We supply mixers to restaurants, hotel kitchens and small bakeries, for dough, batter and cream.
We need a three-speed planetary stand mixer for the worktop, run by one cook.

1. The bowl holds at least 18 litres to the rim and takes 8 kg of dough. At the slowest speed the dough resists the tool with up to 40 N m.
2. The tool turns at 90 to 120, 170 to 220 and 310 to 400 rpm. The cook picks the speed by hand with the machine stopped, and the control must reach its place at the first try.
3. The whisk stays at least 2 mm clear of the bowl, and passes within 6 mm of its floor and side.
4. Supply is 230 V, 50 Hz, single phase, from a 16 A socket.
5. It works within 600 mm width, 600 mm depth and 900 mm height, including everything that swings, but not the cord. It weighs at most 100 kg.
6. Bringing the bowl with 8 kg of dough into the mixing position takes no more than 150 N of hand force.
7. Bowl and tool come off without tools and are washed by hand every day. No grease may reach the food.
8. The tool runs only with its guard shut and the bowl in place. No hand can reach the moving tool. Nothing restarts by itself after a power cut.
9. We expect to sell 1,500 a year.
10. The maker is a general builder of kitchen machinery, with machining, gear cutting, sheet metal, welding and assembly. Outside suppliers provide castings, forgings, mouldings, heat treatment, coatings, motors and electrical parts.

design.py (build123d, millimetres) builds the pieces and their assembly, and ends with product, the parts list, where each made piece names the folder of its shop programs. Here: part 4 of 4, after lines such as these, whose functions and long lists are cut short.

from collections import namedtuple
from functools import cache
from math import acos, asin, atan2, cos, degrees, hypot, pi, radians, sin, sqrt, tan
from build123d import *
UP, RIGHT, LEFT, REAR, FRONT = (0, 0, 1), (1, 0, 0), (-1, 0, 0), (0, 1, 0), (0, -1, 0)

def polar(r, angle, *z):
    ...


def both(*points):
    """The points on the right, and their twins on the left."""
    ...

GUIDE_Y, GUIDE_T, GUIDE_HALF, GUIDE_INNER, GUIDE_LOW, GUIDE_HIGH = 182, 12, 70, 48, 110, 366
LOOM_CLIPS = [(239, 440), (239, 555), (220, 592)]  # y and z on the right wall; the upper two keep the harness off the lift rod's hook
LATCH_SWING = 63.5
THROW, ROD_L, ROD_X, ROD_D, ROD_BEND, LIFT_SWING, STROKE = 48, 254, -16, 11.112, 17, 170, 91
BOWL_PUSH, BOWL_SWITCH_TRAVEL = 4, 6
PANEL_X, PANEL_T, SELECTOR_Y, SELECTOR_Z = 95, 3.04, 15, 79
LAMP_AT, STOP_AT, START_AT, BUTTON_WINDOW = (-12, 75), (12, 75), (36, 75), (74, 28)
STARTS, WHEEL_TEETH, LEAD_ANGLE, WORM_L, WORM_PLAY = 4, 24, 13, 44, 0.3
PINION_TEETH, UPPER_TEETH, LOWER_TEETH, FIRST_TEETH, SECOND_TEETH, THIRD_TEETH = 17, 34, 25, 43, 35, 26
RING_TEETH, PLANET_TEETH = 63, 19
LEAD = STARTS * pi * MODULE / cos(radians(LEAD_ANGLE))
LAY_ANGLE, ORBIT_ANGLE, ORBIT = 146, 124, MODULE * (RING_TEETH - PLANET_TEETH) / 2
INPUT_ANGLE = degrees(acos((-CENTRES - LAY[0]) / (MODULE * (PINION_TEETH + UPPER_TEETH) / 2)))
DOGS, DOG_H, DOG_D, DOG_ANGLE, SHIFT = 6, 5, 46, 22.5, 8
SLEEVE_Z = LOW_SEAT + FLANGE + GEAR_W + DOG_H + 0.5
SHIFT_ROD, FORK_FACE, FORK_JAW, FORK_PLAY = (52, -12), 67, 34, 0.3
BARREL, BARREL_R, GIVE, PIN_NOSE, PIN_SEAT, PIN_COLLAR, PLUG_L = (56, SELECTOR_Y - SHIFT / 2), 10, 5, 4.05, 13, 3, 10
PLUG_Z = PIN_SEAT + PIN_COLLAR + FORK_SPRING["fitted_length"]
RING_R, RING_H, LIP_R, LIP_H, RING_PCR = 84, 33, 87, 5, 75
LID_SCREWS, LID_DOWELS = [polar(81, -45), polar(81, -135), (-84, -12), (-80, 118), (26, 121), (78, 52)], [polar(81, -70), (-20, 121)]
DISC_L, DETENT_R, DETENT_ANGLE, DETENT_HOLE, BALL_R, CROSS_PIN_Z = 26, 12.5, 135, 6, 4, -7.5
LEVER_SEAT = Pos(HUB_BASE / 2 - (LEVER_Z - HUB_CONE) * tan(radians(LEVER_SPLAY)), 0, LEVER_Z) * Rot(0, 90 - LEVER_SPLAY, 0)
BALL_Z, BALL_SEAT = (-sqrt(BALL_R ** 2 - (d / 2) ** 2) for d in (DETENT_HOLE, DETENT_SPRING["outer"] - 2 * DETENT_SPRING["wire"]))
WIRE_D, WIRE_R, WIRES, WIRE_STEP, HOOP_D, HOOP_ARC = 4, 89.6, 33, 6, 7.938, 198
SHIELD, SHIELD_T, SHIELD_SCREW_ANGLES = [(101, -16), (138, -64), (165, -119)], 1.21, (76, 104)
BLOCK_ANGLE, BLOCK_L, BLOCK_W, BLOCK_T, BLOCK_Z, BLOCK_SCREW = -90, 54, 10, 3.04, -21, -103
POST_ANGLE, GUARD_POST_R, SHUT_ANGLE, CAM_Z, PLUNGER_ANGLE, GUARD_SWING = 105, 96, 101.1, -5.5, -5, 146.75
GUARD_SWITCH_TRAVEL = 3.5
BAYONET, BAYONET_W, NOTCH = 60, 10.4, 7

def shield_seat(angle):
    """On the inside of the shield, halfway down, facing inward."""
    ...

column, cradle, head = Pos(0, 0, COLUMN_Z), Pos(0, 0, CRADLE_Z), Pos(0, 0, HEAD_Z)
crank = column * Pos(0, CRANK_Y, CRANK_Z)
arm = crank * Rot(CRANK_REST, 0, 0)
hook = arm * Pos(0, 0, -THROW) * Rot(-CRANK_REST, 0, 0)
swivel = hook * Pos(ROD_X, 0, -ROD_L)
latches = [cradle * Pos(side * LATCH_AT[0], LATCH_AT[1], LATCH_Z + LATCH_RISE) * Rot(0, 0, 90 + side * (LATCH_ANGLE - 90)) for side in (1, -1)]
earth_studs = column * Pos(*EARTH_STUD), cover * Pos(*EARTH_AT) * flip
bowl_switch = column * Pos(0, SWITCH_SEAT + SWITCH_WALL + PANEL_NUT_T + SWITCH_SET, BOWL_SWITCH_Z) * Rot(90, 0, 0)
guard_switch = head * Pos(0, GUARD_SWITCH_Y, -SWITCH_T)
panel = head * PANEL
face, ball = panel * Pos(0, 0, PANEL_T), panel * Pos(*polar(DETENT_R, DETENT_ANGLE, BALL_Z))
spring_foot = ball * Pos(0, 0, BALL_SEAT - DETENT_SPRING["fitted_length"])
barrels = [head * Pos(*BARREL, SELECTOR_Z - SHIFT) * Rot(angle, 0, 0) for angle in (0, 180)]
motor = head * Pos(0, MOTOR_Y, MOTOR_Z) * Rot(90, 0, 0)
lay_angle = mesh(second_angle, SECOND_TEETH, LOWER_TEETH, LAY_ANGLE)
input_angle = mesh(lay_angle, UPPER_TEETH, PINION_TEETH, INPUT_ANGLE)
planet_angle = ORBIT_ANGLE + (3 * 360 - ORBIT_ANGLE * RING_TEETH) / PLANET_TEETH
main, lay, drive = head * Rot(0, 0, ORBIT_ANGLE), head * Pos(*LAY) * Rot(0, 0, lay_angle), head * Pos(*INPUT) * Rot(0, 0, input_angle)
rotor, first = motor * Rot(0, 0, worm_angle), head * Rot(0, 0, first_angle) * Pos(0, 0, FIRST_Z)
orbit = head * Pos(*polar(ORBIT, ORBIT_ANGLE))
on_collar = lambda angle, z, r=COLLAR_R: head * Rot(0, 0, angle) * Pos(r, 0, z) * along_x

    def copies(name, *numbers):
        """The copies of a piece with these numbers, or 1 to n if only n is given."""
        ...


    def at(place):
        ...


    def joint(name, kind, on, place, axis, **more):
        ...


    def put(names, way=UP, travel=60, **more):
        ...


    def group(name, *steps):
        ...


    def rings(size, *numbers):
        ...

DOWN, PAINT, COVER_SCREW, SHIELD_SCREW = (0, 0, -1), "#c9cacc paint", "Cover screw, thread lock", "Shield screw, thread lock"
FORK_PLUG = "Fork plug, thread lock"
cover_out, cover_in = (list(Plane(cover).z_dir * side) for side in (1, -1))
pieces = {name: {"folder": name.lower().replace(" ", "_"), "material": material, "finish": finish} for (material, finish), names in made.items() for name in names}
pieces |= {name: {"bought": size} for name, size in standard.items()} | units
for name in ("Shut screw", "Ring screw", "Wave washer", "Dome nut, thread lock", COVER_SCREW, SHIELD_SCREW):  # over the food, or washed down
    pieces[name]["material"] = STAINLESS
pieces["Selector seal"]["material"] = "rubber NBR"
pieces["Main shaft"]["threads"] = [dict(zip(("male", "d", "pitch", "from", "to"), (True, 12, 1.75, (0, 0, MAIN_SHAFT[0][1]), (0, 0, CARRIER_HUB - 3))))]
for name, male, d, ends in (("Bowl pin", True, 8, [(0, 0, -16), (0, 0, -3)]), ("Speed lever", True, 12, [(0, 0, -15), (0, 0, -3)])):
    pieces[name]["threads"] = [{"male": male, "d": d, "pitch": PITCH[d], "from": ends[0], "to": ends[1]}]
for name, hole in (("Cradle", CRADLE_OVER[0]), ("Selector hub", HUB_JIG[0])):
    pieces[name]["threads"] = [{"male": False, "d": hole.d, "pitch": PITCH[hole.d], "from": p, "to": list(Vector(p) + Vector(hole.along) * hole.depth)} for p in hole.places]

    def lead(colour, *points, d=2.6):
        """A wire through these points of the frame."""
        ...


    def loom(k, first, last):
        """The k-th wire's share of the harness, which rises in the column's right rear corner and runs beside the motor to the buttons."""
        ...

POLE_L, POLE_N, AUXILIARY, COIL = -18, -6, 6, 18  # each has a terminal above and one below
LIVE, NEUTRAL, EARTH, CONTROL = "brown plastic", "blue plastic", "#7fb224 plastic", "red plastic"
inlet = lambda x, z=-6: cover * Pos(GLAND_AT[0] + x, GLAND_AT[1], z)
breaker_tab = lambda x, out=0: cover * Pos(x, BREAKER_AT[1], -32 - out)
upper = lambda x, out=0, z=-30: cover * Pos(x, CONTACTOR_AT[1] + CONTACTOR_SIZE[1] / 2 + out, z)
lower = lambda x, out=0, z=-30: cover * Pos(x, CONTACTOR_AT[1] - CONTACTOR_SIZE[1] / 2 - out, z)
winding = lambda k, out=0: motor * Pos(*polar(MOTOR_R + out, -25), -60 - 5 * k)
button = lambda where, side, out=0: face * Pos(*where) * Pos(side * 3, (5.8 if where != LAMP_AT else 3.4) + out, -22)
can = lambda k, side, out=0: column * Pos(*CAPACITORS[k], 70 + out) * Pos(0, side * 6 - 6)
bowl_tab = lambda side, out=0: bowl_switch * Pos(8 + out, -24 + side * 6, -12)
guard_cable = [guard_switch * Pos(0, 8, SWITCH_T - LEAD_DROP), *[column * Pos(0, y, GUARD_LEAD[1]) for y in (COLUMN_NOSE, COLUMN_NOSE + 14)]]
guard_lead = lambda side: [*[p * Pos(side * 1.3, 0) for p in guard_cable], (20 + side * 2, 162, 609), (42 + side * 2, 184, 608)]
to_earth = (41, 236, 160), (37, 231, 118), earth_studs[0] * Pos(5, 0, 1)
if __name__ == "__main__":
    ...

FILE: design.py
    cables = [  # the wires are 1.5 mm2, and have slack behind the covers, which is not drawn
        lead("black rubber", (-35, 400, 18), (0, 400, 10), (22, 372, 60), (16, 350, 240), inlet(0, 50) * Pos(0, -12), inlet(0, 26), inlet(0), d=8.8),
        lead(LIVE, inlet(0), inlet(0, -30), breaker_tab(-8, 12), breaker_tab(-8)), lead(LIVE, breaker_tab(8), breaker_tab(8, 8) * Pos(0, -8), upper(POLE_L, 20, -38), upper(POLE_L)),
        lead(NEUTRAL, inlet(3), inlet(3, -18), upper(POLE_N, 12), upper(POLE_N)), lead(EARTH, inlet(-3), inlet(-8, -24), (42, 256, 280), (42, 238, 200), *to_earth),
        lead(EARTH, earth_studs[1] * Pos(-5, 0, 1), earth_studs[1] * Pos(-12, 0, 8), (43, 275, 172), *to_earth), lead(EARTH, winding(6), winding(6, 8), *loom(9, 0, 6)[::-1], *to_earth),
        *[lead(colour, lower(x), lower(x, 10), lower(x - 6, 14, -50), *loom(k, 0, 6), winding(k, 8), winding(k)) for k, (colour, x) in enumerate(((LIVE, POLE_L), (NEUTRAL, POLE_N)))],
        *[lead("black plastic", can(k // 2 - 1, k % 2 * 2 - 1), can(k // 2 - 1, k % 2 * 2 - 1, 10), (22 + 2 * k, 254, 196), *loom(k, 0, 6), winding(k, 8), winding(k)) for k in range(2, 6)],
        lead(CONTROL, breaker_tab(8), breaker_tab(8, 10), (22, 225, 406), bowl_tab(-1, 10), bowl_tab(-1)),
        lead(CONTROL, bowl_tab(1), bowl_tab(1, 12), *loom(6, 2, 4), *guard_lead(-1)[::-1]), lead("black rubber", *guard_cable, d=6),  # the sheath of the guard switch's two cores
        lead(CONTROL, *guard_lead(1), *loom(7, 5, 9), button(STOP_AT, -1, 8), button(STOP_AT, -1)),
        lead(CONTROL, button(STOP_AT, 1), button(STOP_AT, 1, 8), button(START_AT, -1, 8), button(START_AT, -1)),
        lead(CONTROL, button(START_AT, -1), button(START_AT, -1, 8), *loom(8, 2, 9)[::-1], (38, 236, 310), upper(POLE_L, 16, -48), upper(AUXILIARY, 14, -40), upper(AUXILIARY)),
        lead(CONTROL, button(START_AT, 1), button(START_AT, 1, 8), *loom(10, 0, 9)[::-1], lower(POLE_L, 18, -46), lower(AUXILIARY, 14, -40), lower(AUXILIARY)),
        lead(CONTROL, lower(AUXILIARY), lower(AUXILIARY, 8), lower(COIL, 8), lower(COIL)), lead(NEUTRAL, upper(COIL), upper(COIL, 8, -22), upper(POLE_N, 8, -22), upper(POLE_N)),
        *[lead(colour, button(LAMP_AT, side), button(LAMP_AT, side, 10), *loom(10 + side, 8, 9)[::-1], winding(k, 10), winding(k)) for k, (colour, side) in enumerate(((LIVE, 1), (NEUTRAL, -1)))],
    ]
    wires, all_loops = copies("Guard wire", WIRES), [copies("Whisk loop " + k, 3) for k in "ABCD"]

    product = {
        "name": "Planetary stand mixer, 20 l", "yearly": 1500, "pieces": pieces,
        "bodies": {
            "frame": ["Base-1"],
            "cradle": ["Cradle-1", *copies("Gib", 2), *copies("Gib screw", 6), *copies("Bowl pin", 2), *copies("Latch screw", 2), *copies("Wave washer", 2),
                       "Apron-1", *copies(COVER_SCREW, 14, 15)],
            "right latch": ["Latch-1"], "left latch": ["Latch-2"],
            "bowl": ["Bowl-1", *copies("Ear", 2), "Bowl stud-1"],
            "crank": ["Crank-1", "Crank arm-1", "Arm pin-1", "Set collar-1", "Set screw-1"],
            "rod": ["Lift rod-1", "Hook pin-1", "Trunnion-1", "Trunnion clip-1", "Lift spring-1", *copies("Washer", 2), *copies("Nut", 2),
                    *copies("Thin nut", 2)],  # the rod really slides in the trunnion, but only when the bowl is blocked and the spring yields
            "motor": ["Motor shaft-1", "Worm-1", "Worm key-1", "Washer-4", "Worm nut, thread lock-1"],
            "input": ["Input shaft-1", "Worm wheel-1", "Spacer-1", "Shaft ring-1", "Gear key-1", *copies("Small inner ring", 2, 4)],
            "layshaft": ["Layshaft-1", "Upper lay gear-1", "Lower lay gear-1", "Shaft ring-2", "Lay spacer-1", "Gear key-2", *copies("Small inner ring", 1, 3)],
            "first": ["First gear-1", "Freewheel-1"], "second": ["Second gear-1"], "third": ["Third gear-1"],
            "main": ["Main shaft-1", *copies("Gear bush", 2), "Sleeve key-1", *copies("Freewheel key", 2), "Freewheel hub-1", "Main ring-1", "Large inner ring-1", "Top inner ring-1",
                     "Carrier-1", "Carrier key-1", "End washer-1", "Dome nut, thread lock-1", *copies("Middle outer ring", 2), "Circlip-1", "Oil seal-2"],
            "sleeve": ["Dog sleeve-1"], "fork": ["Fork-1", *copies("Fork spring", 2), *copies(FORK_PLUG, 2)], "upper pin": ["Fork pin-1"], "lower pin": ["Fork pin-2"],
            "selector": ["Selector hub-1", "Speed lever-1", "Selector disc-1", "Selector pin-1", "Eccentric pin-1", "Detent spring-1", "Selector seal-1"], "detent": ["Detent ball-1"],
            "tool": ["Tool shaft-1", "Tool pin-1", "Planet pinion-1", "Planet key-1", "Tool spacer-1", "Washer-3", "Planet nut, thread lock-1", *copies("Middle inner ring", 2)],
            "whisk": ["Whisk hub-1", *sum(all_loops, [])],
            "guard": ["Guard collar-1", *wires, "Guard hoop-1", "Stop block-1", COVER_SCREW + "-13", "Shut screw-1", "Ball plunger-1"], "guard detent": ["Plunger ball-1"],
            "guard switch": ["Switch plunger-1"], "bowl switch": ["Roller plunger-1"],
        },
        "joins": [  # the bowl pins, the speed lever and the screws of frame, gibs, gear case and motor are set with thread lock too
            *[[a, "Bowl-1", "weld"] for a in ("Ear-1", "Ear-2", "Bowl stud-1")],  # TIG; an ear's flat web is welded along its middle 30 mm, where it meets the round bowl
            *[[a, b, "weld"] for a in wires for b in ("Guard collar-1", "Guard hoop-1")],  # resistance butt welds
            *[[a, "Whisk hub-1", "crimp"] for a in sum(all_loops, [])],  # a ring punch stakes the hub round each wire; its dent is left out
            *[[a, b, "press"] for b, pressed in {
                "Head-1": ["Large outer ring-1", "Oil seal-1", "Shift rod-1", *copies("Lid dowel", 2), *copies("Ring dowel", 2), "Guard post-1", "Large grommet-1"],
                "Column-1": ["Small grommet-1"], "Electrical cover-1": copies("Clinch nut", 2),
                "Bearing lid-1": ["Top outer ring-1", "Filler cap-1"], "Motor-1": ["Oil seal-3"],
                "Layshaft-1": [*copies("Small inner ring", 1, 3), "Gear key-2"], "Input shaft-1": [*copies("Small inner ring", 2, 4), "Gear key-1"],
                "Main shaft-1": ["Large inner ring-1", "Top inner ring-1", "Sleeve key-1", *copies("Freewheel key", 2), "Carrier key-1"], "Motor shaft-1": ["Worm key-1"],
                "First gear-1": ["Freewheel-1"], "Carrier-1": [*copies("Middle outer ring", 2), "Oil seal-2"],
                "Tool shaft-1": [*copies("Middle inner ring", 2), "Tool pin-1", "Planet key-1"], "Selector disc-1": ["Selector pin-1", "Eccentric pin-1"],
                "Crank arm-1": ["Arm pin-1"], "Crank-1": ["Arm pin-1"], "Lift rod-1": ["Hook pin-1"]}.items() for a in pressed],
            ["Name plate-1", "Head-1", "glue"], *[[a, "Column-1", "glue"] for a in copies("Loom clip", len(LOOM_CLIPS))], ["Trunnion clip-1", "Trunnion-1", "snap"], ["Circlip-1", "Carrier-1", "snap"],
        ],
        "joints": [
            joint("crank", "hinge", "frame", crank, RIGHT, range=[0, LIFT_SWING]),  # raised, it lies 11 degrees past top centre, and the bowl's weight keeps it on its stop
            joint("rod", "hinge", "crank", hook, RIGHT), joint("cradle", "slide", "frame", cradle * Pos(0, GUIDE_Y), UP, range=[0, STROKE + 2]),
            joint("right latch", "hinge", "cradle", latches[0], UP, range=[0, LATCH_SWING], holds_by=["Wave washer-1", "Latch-1"]),
            joint("left latch", "hinge", "cradle", latches[1], DOWN, range=[0, LATCH_SWING], holds_by=["Wave washer-2", "Latch-2"]),
            # The pins guide the bowl for 8; it then lifts right off
            joint("bowl", "slide", "cradle", cradle, UP, range=[0, 8], lifts_off=True, after={"right latch": LATCH_SWING, "left latch": LATCH_SWING}),
            joint("motor", "hinge", "frame", motor, FRONT), joint("input", "hinge", "frame", drive, UP), joint("layshaft", "hinge", "frame", lay, UP),
            *[joint(name, "hinge", "frame", head, UP) for name in ("second", "third", "main")], joint("first", "hinge", "main", head, UP),
            joint("tool", "hinge", "main", orbit, UP),
            # The pin holds the whisk in the notch and on the way round; a hand lifts it between the two, and at the end of the turn takes it right off
            joint("whisk", "turn-slide", "tool", orbit, UP, range={"slide": [0, NOTCH], "turn": [-BAYONET, 0]}, after={"whisk.slide": NOTCH}, holds_by=["Whisk hub-1", "Tool pin-1"]),
            joint("selector", "hinge", "frame", panel, LEFT, range=[0, 180], holds_by=["Detent ball-1", "Control plate-1"]),
            joint("detent", "slide", "selector", ball, LEFT, range=[0, 1.5]),
            joint("fork", "slide", "frame", head * Pos(*SHIFT_ROD, SELECTOR_Z), UP, range=[0, 2 * SHIFT]),
            *[joint(name, "slide", "fork", place, way, range=[0, GIVE]) for name, place, way in zip(("upper pin", "lower pin"), barrels, (UP, DOWN))],
            joint("sleeve", "slide", "main", head * Pos(0, 0, SLEEVE_Z), UP, range=[-0.4, 2 * SHIFT]),
            joint("guard", "hinge", "frame", head, DOWN, range=[0, GUARD_SWING], holds_by=["Plunger ball-1", "Ring gear-1"]),
            joint("guard detent", "slide", "guard", on_collar(PLUNGER_ANGLE, CAM_Z, RING_R), polar(1, PLUNGER_ANGLE, 0), range=[0, 1]),
            joint("guard switch", "slide", "frame", guard_switch * Pos(0, 0, 5), REAR, range=[0, GUARD_SWITCH_TRAVEL]),
            joint("bowl switch", "slide", "frame", bowl_switch, REAR, range=[0, BOWL_SWITCH_TRAVEL]),
        ],
        "stops": [{"joint": name, "at": where, "between": pair} for name, where, pair in (
            ("crank", 0, ["Crank arm-1", "Stop screw-1"]), ("crank", LIFT_SWING, ["Crank arm-1", "Stop screw-1"]),
            ("selector", 0, ["Eccentric pin-1", "Fork-1"]), ("selector", 180, ["Eccentric pin-1", "Fork-1"]),
            ("guard", 0, ["Shut screw-1", "Guard post-1"]), ("guard", GUARD_SWING, ["Stop block-1", "Guard post-1"]), ("whisk.slide", 0, ["Whisk hub-1", "Tool pin-1"]),
            ("upper pin", 0, ["Fork pin-1", "Fork-1"]), ("upper pin", GIVE, ["Fork pin-1", FORK_PLUG + "-1"]), ("lower pin", 0, ["Fork pin-2", "Fork-1"]), ("lower pin", GIVE, ["Fork pin-2", FORK_PLUG + "-2"]),
            ("right latch", 0, ["Latch-1", "Bowl pin-1"]), ("left latch", 0, ["Latch-2", "Bowl pin-2"]))],
        "loops": [{"between": ["rod", "cradle"], "at": at(swivel), "axis": RIGHT},
                  # The slot is the gap between the two sprung pins. While one of them gives way, the fork lags behind the lever
                  {"between": ["fork", "selector"], "type": "slot", "at": at(panel * Pos(SHIFT, 0, -DISC_L - 6)), "axis": RIGHT, "along": REAR}],
        # Second speed only. In first the sleeve is free and the freewheel locks the first gear to the main shaft; in third the sleeve takes the third gear
        "couples": [{"follows": a, "drive": b, "ratio": ratio, "between": pair} for a, b, ratio, pair in (
            ("input", "motor", STARTS / WHEEL_TEETH, ["Worm wheel-1", "Worm-1"]),
            ("layshaft", "input", -PINION_TEETH / UPPER_TEETH, ["Upper lay gear-1", "Input shaft-1"]),
            ("first", "layshaft", LOWER_TEETH / SECOND_TEETH - PINION_TEETH / FIRST_TEETH, ["First gear-1", "Layshaft-1"]),
            ("second", "layshaft", -LOWER_TEETH / SECOND_TEETH, ["Second gear-1", "Lower lay gear-1"]),
            ("third", "layshaft", -UPPER_TEETH / THIRD_TEETH, ["Third gear-1", "Upper lay gear-1"]),
            ("main", "second", 1, ["Dog sleeve-1", "Second gear-1"]),
            ("tool", "main", -RING_TEETH / PLANET_TEETH, ["Planet pinion-1", "Ring gear-1"]))],
        "followers": [{"joint": "sleeve", "between": ["Dog sleeve-1", "Fork-1"], "pushed": True},
                      {"joint": "detent", "between": ["Detent ball-1", "Control plate-1"], "toward": -1},
                      {"joint": "guard detent", "between": ["Plunger ball-1", "Ring gear-1"], "toward": -1},
                      {"joint": "guard switch", "between": ["Switch plunger-1", "Guard collar-1"], "toward": -1},
                      {"joint": "bowl switch", "between": ["Roller plunger-1", "Bowl stud-1"], "toward": -1}],
        "springs": [{"copy": "Detent spring-1", "from": ["selector", at(spring_foot)], "to": ["detent", at(ball * Pos(0, 0, BALL_SEAT))]},
                    *[{"copy": f"Fork spring-{k}", "from": ["fork", at(place * Pos(0, 0, PLUG_Z))], "to": [name, at(place * Pos(0, 0, PIN_SEAT + PIN_COLLAR))]}
                      for k, name, place in zip((1, 2), ("upper pin", "lower pin"), barrels)]],
        "cables": cables,
        "order": [
            group("stand", put("Base-1"), put(["Start capacitor-1", "Run capacitor-1", "Toothed washer-1"]), put("Earth lug-1"), put("Pan screw-3"), put("Column-1", UP, 120), put(copies("Foot screw", 4), DOWN, 130),
                  put(copies("Loom clip", len(LOOM_CLIPS)), path=[[-35, 0, 0], [0, 0, 200]]), put("Small grommet-1", FRONT),
                  group("cradle", put("Cradle-1"), put(copies("Bowl pin", 2)), put("Apron-1", DOWN), put(copies(COVER_SCREW, 14, 15), DOWN, 110)),
                  put("@cradle", FRONT, 120), put(copies("Gib", 2), REAR, 140), put(copies("Gib screw", 6), REAR, 140),
                  group("link", put("Lift rod-1"), *[put(name, DOWN, 130) for name in ("Thin nut-2", "Nut-1", "Trunnion-1", "Washer-1", "Lift spring-1", "Washer-2", "Nut-2", "Thin nut-1")],
                        put("Crank arm-1", RIGHT), put("Hook pin-1")),
                  put("@link", path=[[-21, 0, 0], [0, 0, 32], [12, 0, 0], [0, 0, 440]]), put("Trunnion clip-1", REAR, 110),
                  group("crank", put("Crank-1"), put("Set collar-1", LEFT, 80), put("Set screw-1", DOWN), put("Crank plate-1", LEFT, 80)),
                  put("@crank", RIGHT, 80), put("Arm pin-1", list(Plane(arm).z_dir), 110), put("Stop screw-1", RIGHT),
                  group("bowl switch", put(["Bowl switch-1", "Roller plunger-1"]), put("Small panel nut-4", FRONT)),
                  put("@bowl switch", path=[[0, 30, 0], [0, 0, -120], [0, 150, 0]]), put("Small panel nut-3", FRONT)),
            put("@stand"),
            group("electrics", put("Electrical cover-1"), put(copies("Clinch nut", 2), cover_out), put(["Contactor-1", "Breaker-1"], cover_in), put(["Gland-1", "Small panel nut-1", "Pan screw-4"], cover_out),
                  *[put(names, cover_in, 80) for names in ([*copies(COVER_SCREW, 9, 10), "Gland nut-1", "Toothed washer-2"], "Earth lug-2", "Earth nut-1")]),
            put("@electrics", cover_out, 90), put(copies(COVER_SCREW, 5, 6, 7, 8), cover_out), put("Plug-1"),
            group("bowl", put("Bowl-1"), put("Ear-1", RIGHT), put("Ear-2", LEFT), put("Bowl stud-1", REAR)), put("@bowl", path=[[0, 0, 20], [0, -400, 0]]),
            *[put(f"Latch-{k}", path=[[0, 0, 10], [side * 60, 0, 0]]) for k, side in ((1, 1), (2, -1))], put(copies("Wave washer", 2)), put(copies("Latch screw", 2)),
            put("Shield-1", FRONT, 120), *[put(f"{SHIELD_SCREW}-{k}", list(Plane(shield_seat(a)).z_dir), 30) for k, a in enumerate(SHIELD_SCREW_ANGLES, 1)],
            group("head", put("Head-1"), put(["Oil seal-1", *copies("Ring dowel", 2), "Guard post-1"], DOWN),
                  put([*copies("Lid dowel", 2), "Large grommet-1"], UP, 140),
                  group("fork", put("Fork-1"), *[put(f"{name}-{k}", way) for k, way in ((1, UP), (2, DOWN)) for name in ("Fork pin", "Fork spring", FORK_PLUG)]),
                  group("main shaft", put("Main shaft-1"), put("Sleeve key-1", polar(1, ORBIT_ANGLE, 0)), put("Dog sleeve-1", UP, 110),
                        put("Second gear-1", DOWN, 130), put("Gear bush-1", DOWN, 130), put("Third gear-1", UP, 70), put("Gear bush-2", UP, 70),
                        *[put(f"Freewheel key-{k}", polar(side, ORBIT_ANGLE, 0)) for k, side in ((1, 1), (2, -1))], put("Freewheel hub-1"), put("First gear-1"), put("Freewheel-1"), put("Main ring-1"),
                        put("Top inner ring-1"), put(rings("Large", 1), DOWN, 130), put("@fork", RIGHT)),
                  group("layshaft", put("Layshaft-1"), put("Upper lay gear-1", DOWN, 110), put("Lay spacer-1", DOWN, 110),
                        put("Gear key-2", polar(1, lay_angle, 0)), put("Lower lay gear-1", DOWN), put("Shaft ring-2", DOWN), put(rings("Small", 1), DOWN), put(rings("Small", 3))),
                  group("input shaft", put("Input shaft-1"), put("Gear key-1", polar(1, input_angle, 0)), put("Worm wheel-1", DOWN, 90), put("Spacer-1", DOWN, 70), put("Shaft ring-1", DOWN),
                        put(rings("Small", 2), DOWN), put(rings("Small", 4))),
                  group("gears", put("@main shaft"), put("@layshaft", polar(1, LAY_ANGLE, 0)), put("@input shaft", polar(1, INPUT_ANGLE, 0))),
                  put("@gears", UP, 220), put("Shift rod-1", UP, 140),  # the head is warmed to 90 C, so that the large outer ring drops in with no force on its balls
                  group("lid", put("Bearing lid-1"), put("Top outer ring-1", DOWN)), put("@lid"), put([*copies("Lid screw", len(LID_SCREWS)), "Filler cap-1"]),
                  group("selector", put("Control plate-1"), put(["Selector hub-1", "Lamp-1", "Stop button-1", "Start button-1"], RIGHT), put([*copies("Large panel nut", 2), "Small panel nut-2"], LEFT),
                        put("Speed lever-1", list(Plane(panel * LEVER_SEAT).z_dir)),
                        group("disc", put("Selector disc-1"), put("Selector seal-1", RIGHT), put("Eccentric pin-1", LEFT), put("Detent spring-1", RIGHT), put("Detent ball-1", RIGHT)),
                        put("@disc", LEFT), put("Selector pin-1", FRONT)),
                  put("@selector", RIGHT), put([*copies(COVER_SCREW, 4), "Name plate-1"], RIGHT),
                  group("guard", put("Guard collar-1"), put(wires, DOWN), put("Guard hoop-1", DOWN), put("Stop block-1", FRONT), put(COVER_SCREW + "-13", polar(1, BLOCK_SCREW, 0)),
                        put("Shut screw-1", polar(1, SHUT_ANGLE, 0)), put("Ring gear-1", DOWN, 150), put(["Ball plunger-1", "Plunger ball-1"], polar(1, PLUNGER_ANGLE, 0))),
                  put("@guard", DOWN, 90), put(copies("Ring screw", 4), DOWN, 140),
                  put(["Microswitch-1", "Switch plunger-1"], path=[[0, 4, 0], [0, 0, -60]]), put(copies("Switch screw", 2), DOWN), put("Carrier key-1", polar(1, ORBIT_ANGLE, 0), 15),
                  group("tool shaft", put("Tool shaft-1"), put(rings("Middle", 1), UP, 120)),
                  # A sleeve presses the lower bearing home by its outer ring; the upper one is pressed on both rings at once, with the shaft's end on the anvil
                  group("planet", put("Carrier-1"), put("@tool shaft", UP, 180), put("Circlip-1", UP, 110), put("Tool spacer-1", UP, 110), put(rings("Middle", 2)), put("Oil seal-2", DOWN, 70),
                        put("Planet key-1", polar(1, planet_angle, 0), 12), put("Planet pinion-1"), put("Washer-3"), put("Planet nut, thread lock-1")),
                  put("@planet", DOWN, 140), put("End washer-1", DOWN, 130), put("Dome nut, thread lock-1", DOWN, 130),
                  group("whisk", put("Whisk hub-1"), *[put(names, DOWN, 20) for names in all_loops[::-1]]),
                  put("@whisk", DOWN), put("Tool pin-1", polar(1, planet_angle, 0))),
            put("@head", path=[[0, 0, 3], [0, -30, 0], [25, -51, 0], [0, 0, 450]]), put(copies("Head screw", 4), UP, 140),
            group("drive", put(["Motor-1", "Motor shaft-1"]), put("Oil seal-3", FRONT, 90), put("Worm key-1", list(Plane(rotor).x_dir)), put("Worm-1", FRONT, 70), put("Washer-4", FRONT), put("Worm nut, thread lock-1", FRONT)),

            put("@drive", REAR, 4 * LEAD, lead=LEAD, at=at(motor)), put(copies("Motor bolt", 4), REAR, 240), put("Motor cover-1", REAR, 110), put(copies(COVER_SCREW, 11, 12), REAR),
            put("Top lid-1", UP, 80), put(copies("Spring washer", 2)), put(copies("Pan screw", 2)),
        ],
        "show": [{"move": {"crank": LIFT_SWING}, "seconds": 1.5}, {"light": True, "seconds": 0.2}, {"move": {"motor": 12096}, "seconds": 4.3, "steady": True}],
        "carries": [{"on": ["Bowl-1"], "newtons": 200}],
        "tolerances": {"Column": {"datums": [[GUIDE_HALF - 4, GUIDE_Y, 200], [GUIDE_HALF, GUIDE_Y + 6, 200]],
                                  "features": [{"at": [x, GUIDE_Y + GUIDE_T, 200], "place": 0.05} for x, in both((GUIDE_HALF - 4,))]}},
        "spec": {"size": [429, None, 813], "grams": 94000, "volts": 230, "watts": 1100, "work": [{"drive": "crank", "by": "arm", "out": "cradle", "travel": STROKE, "newtons": 200}],
                 "loads": [{"joint": "tool", "newton_metres": 40}, {"joint": "crank", "newtons": 150}]},
    }
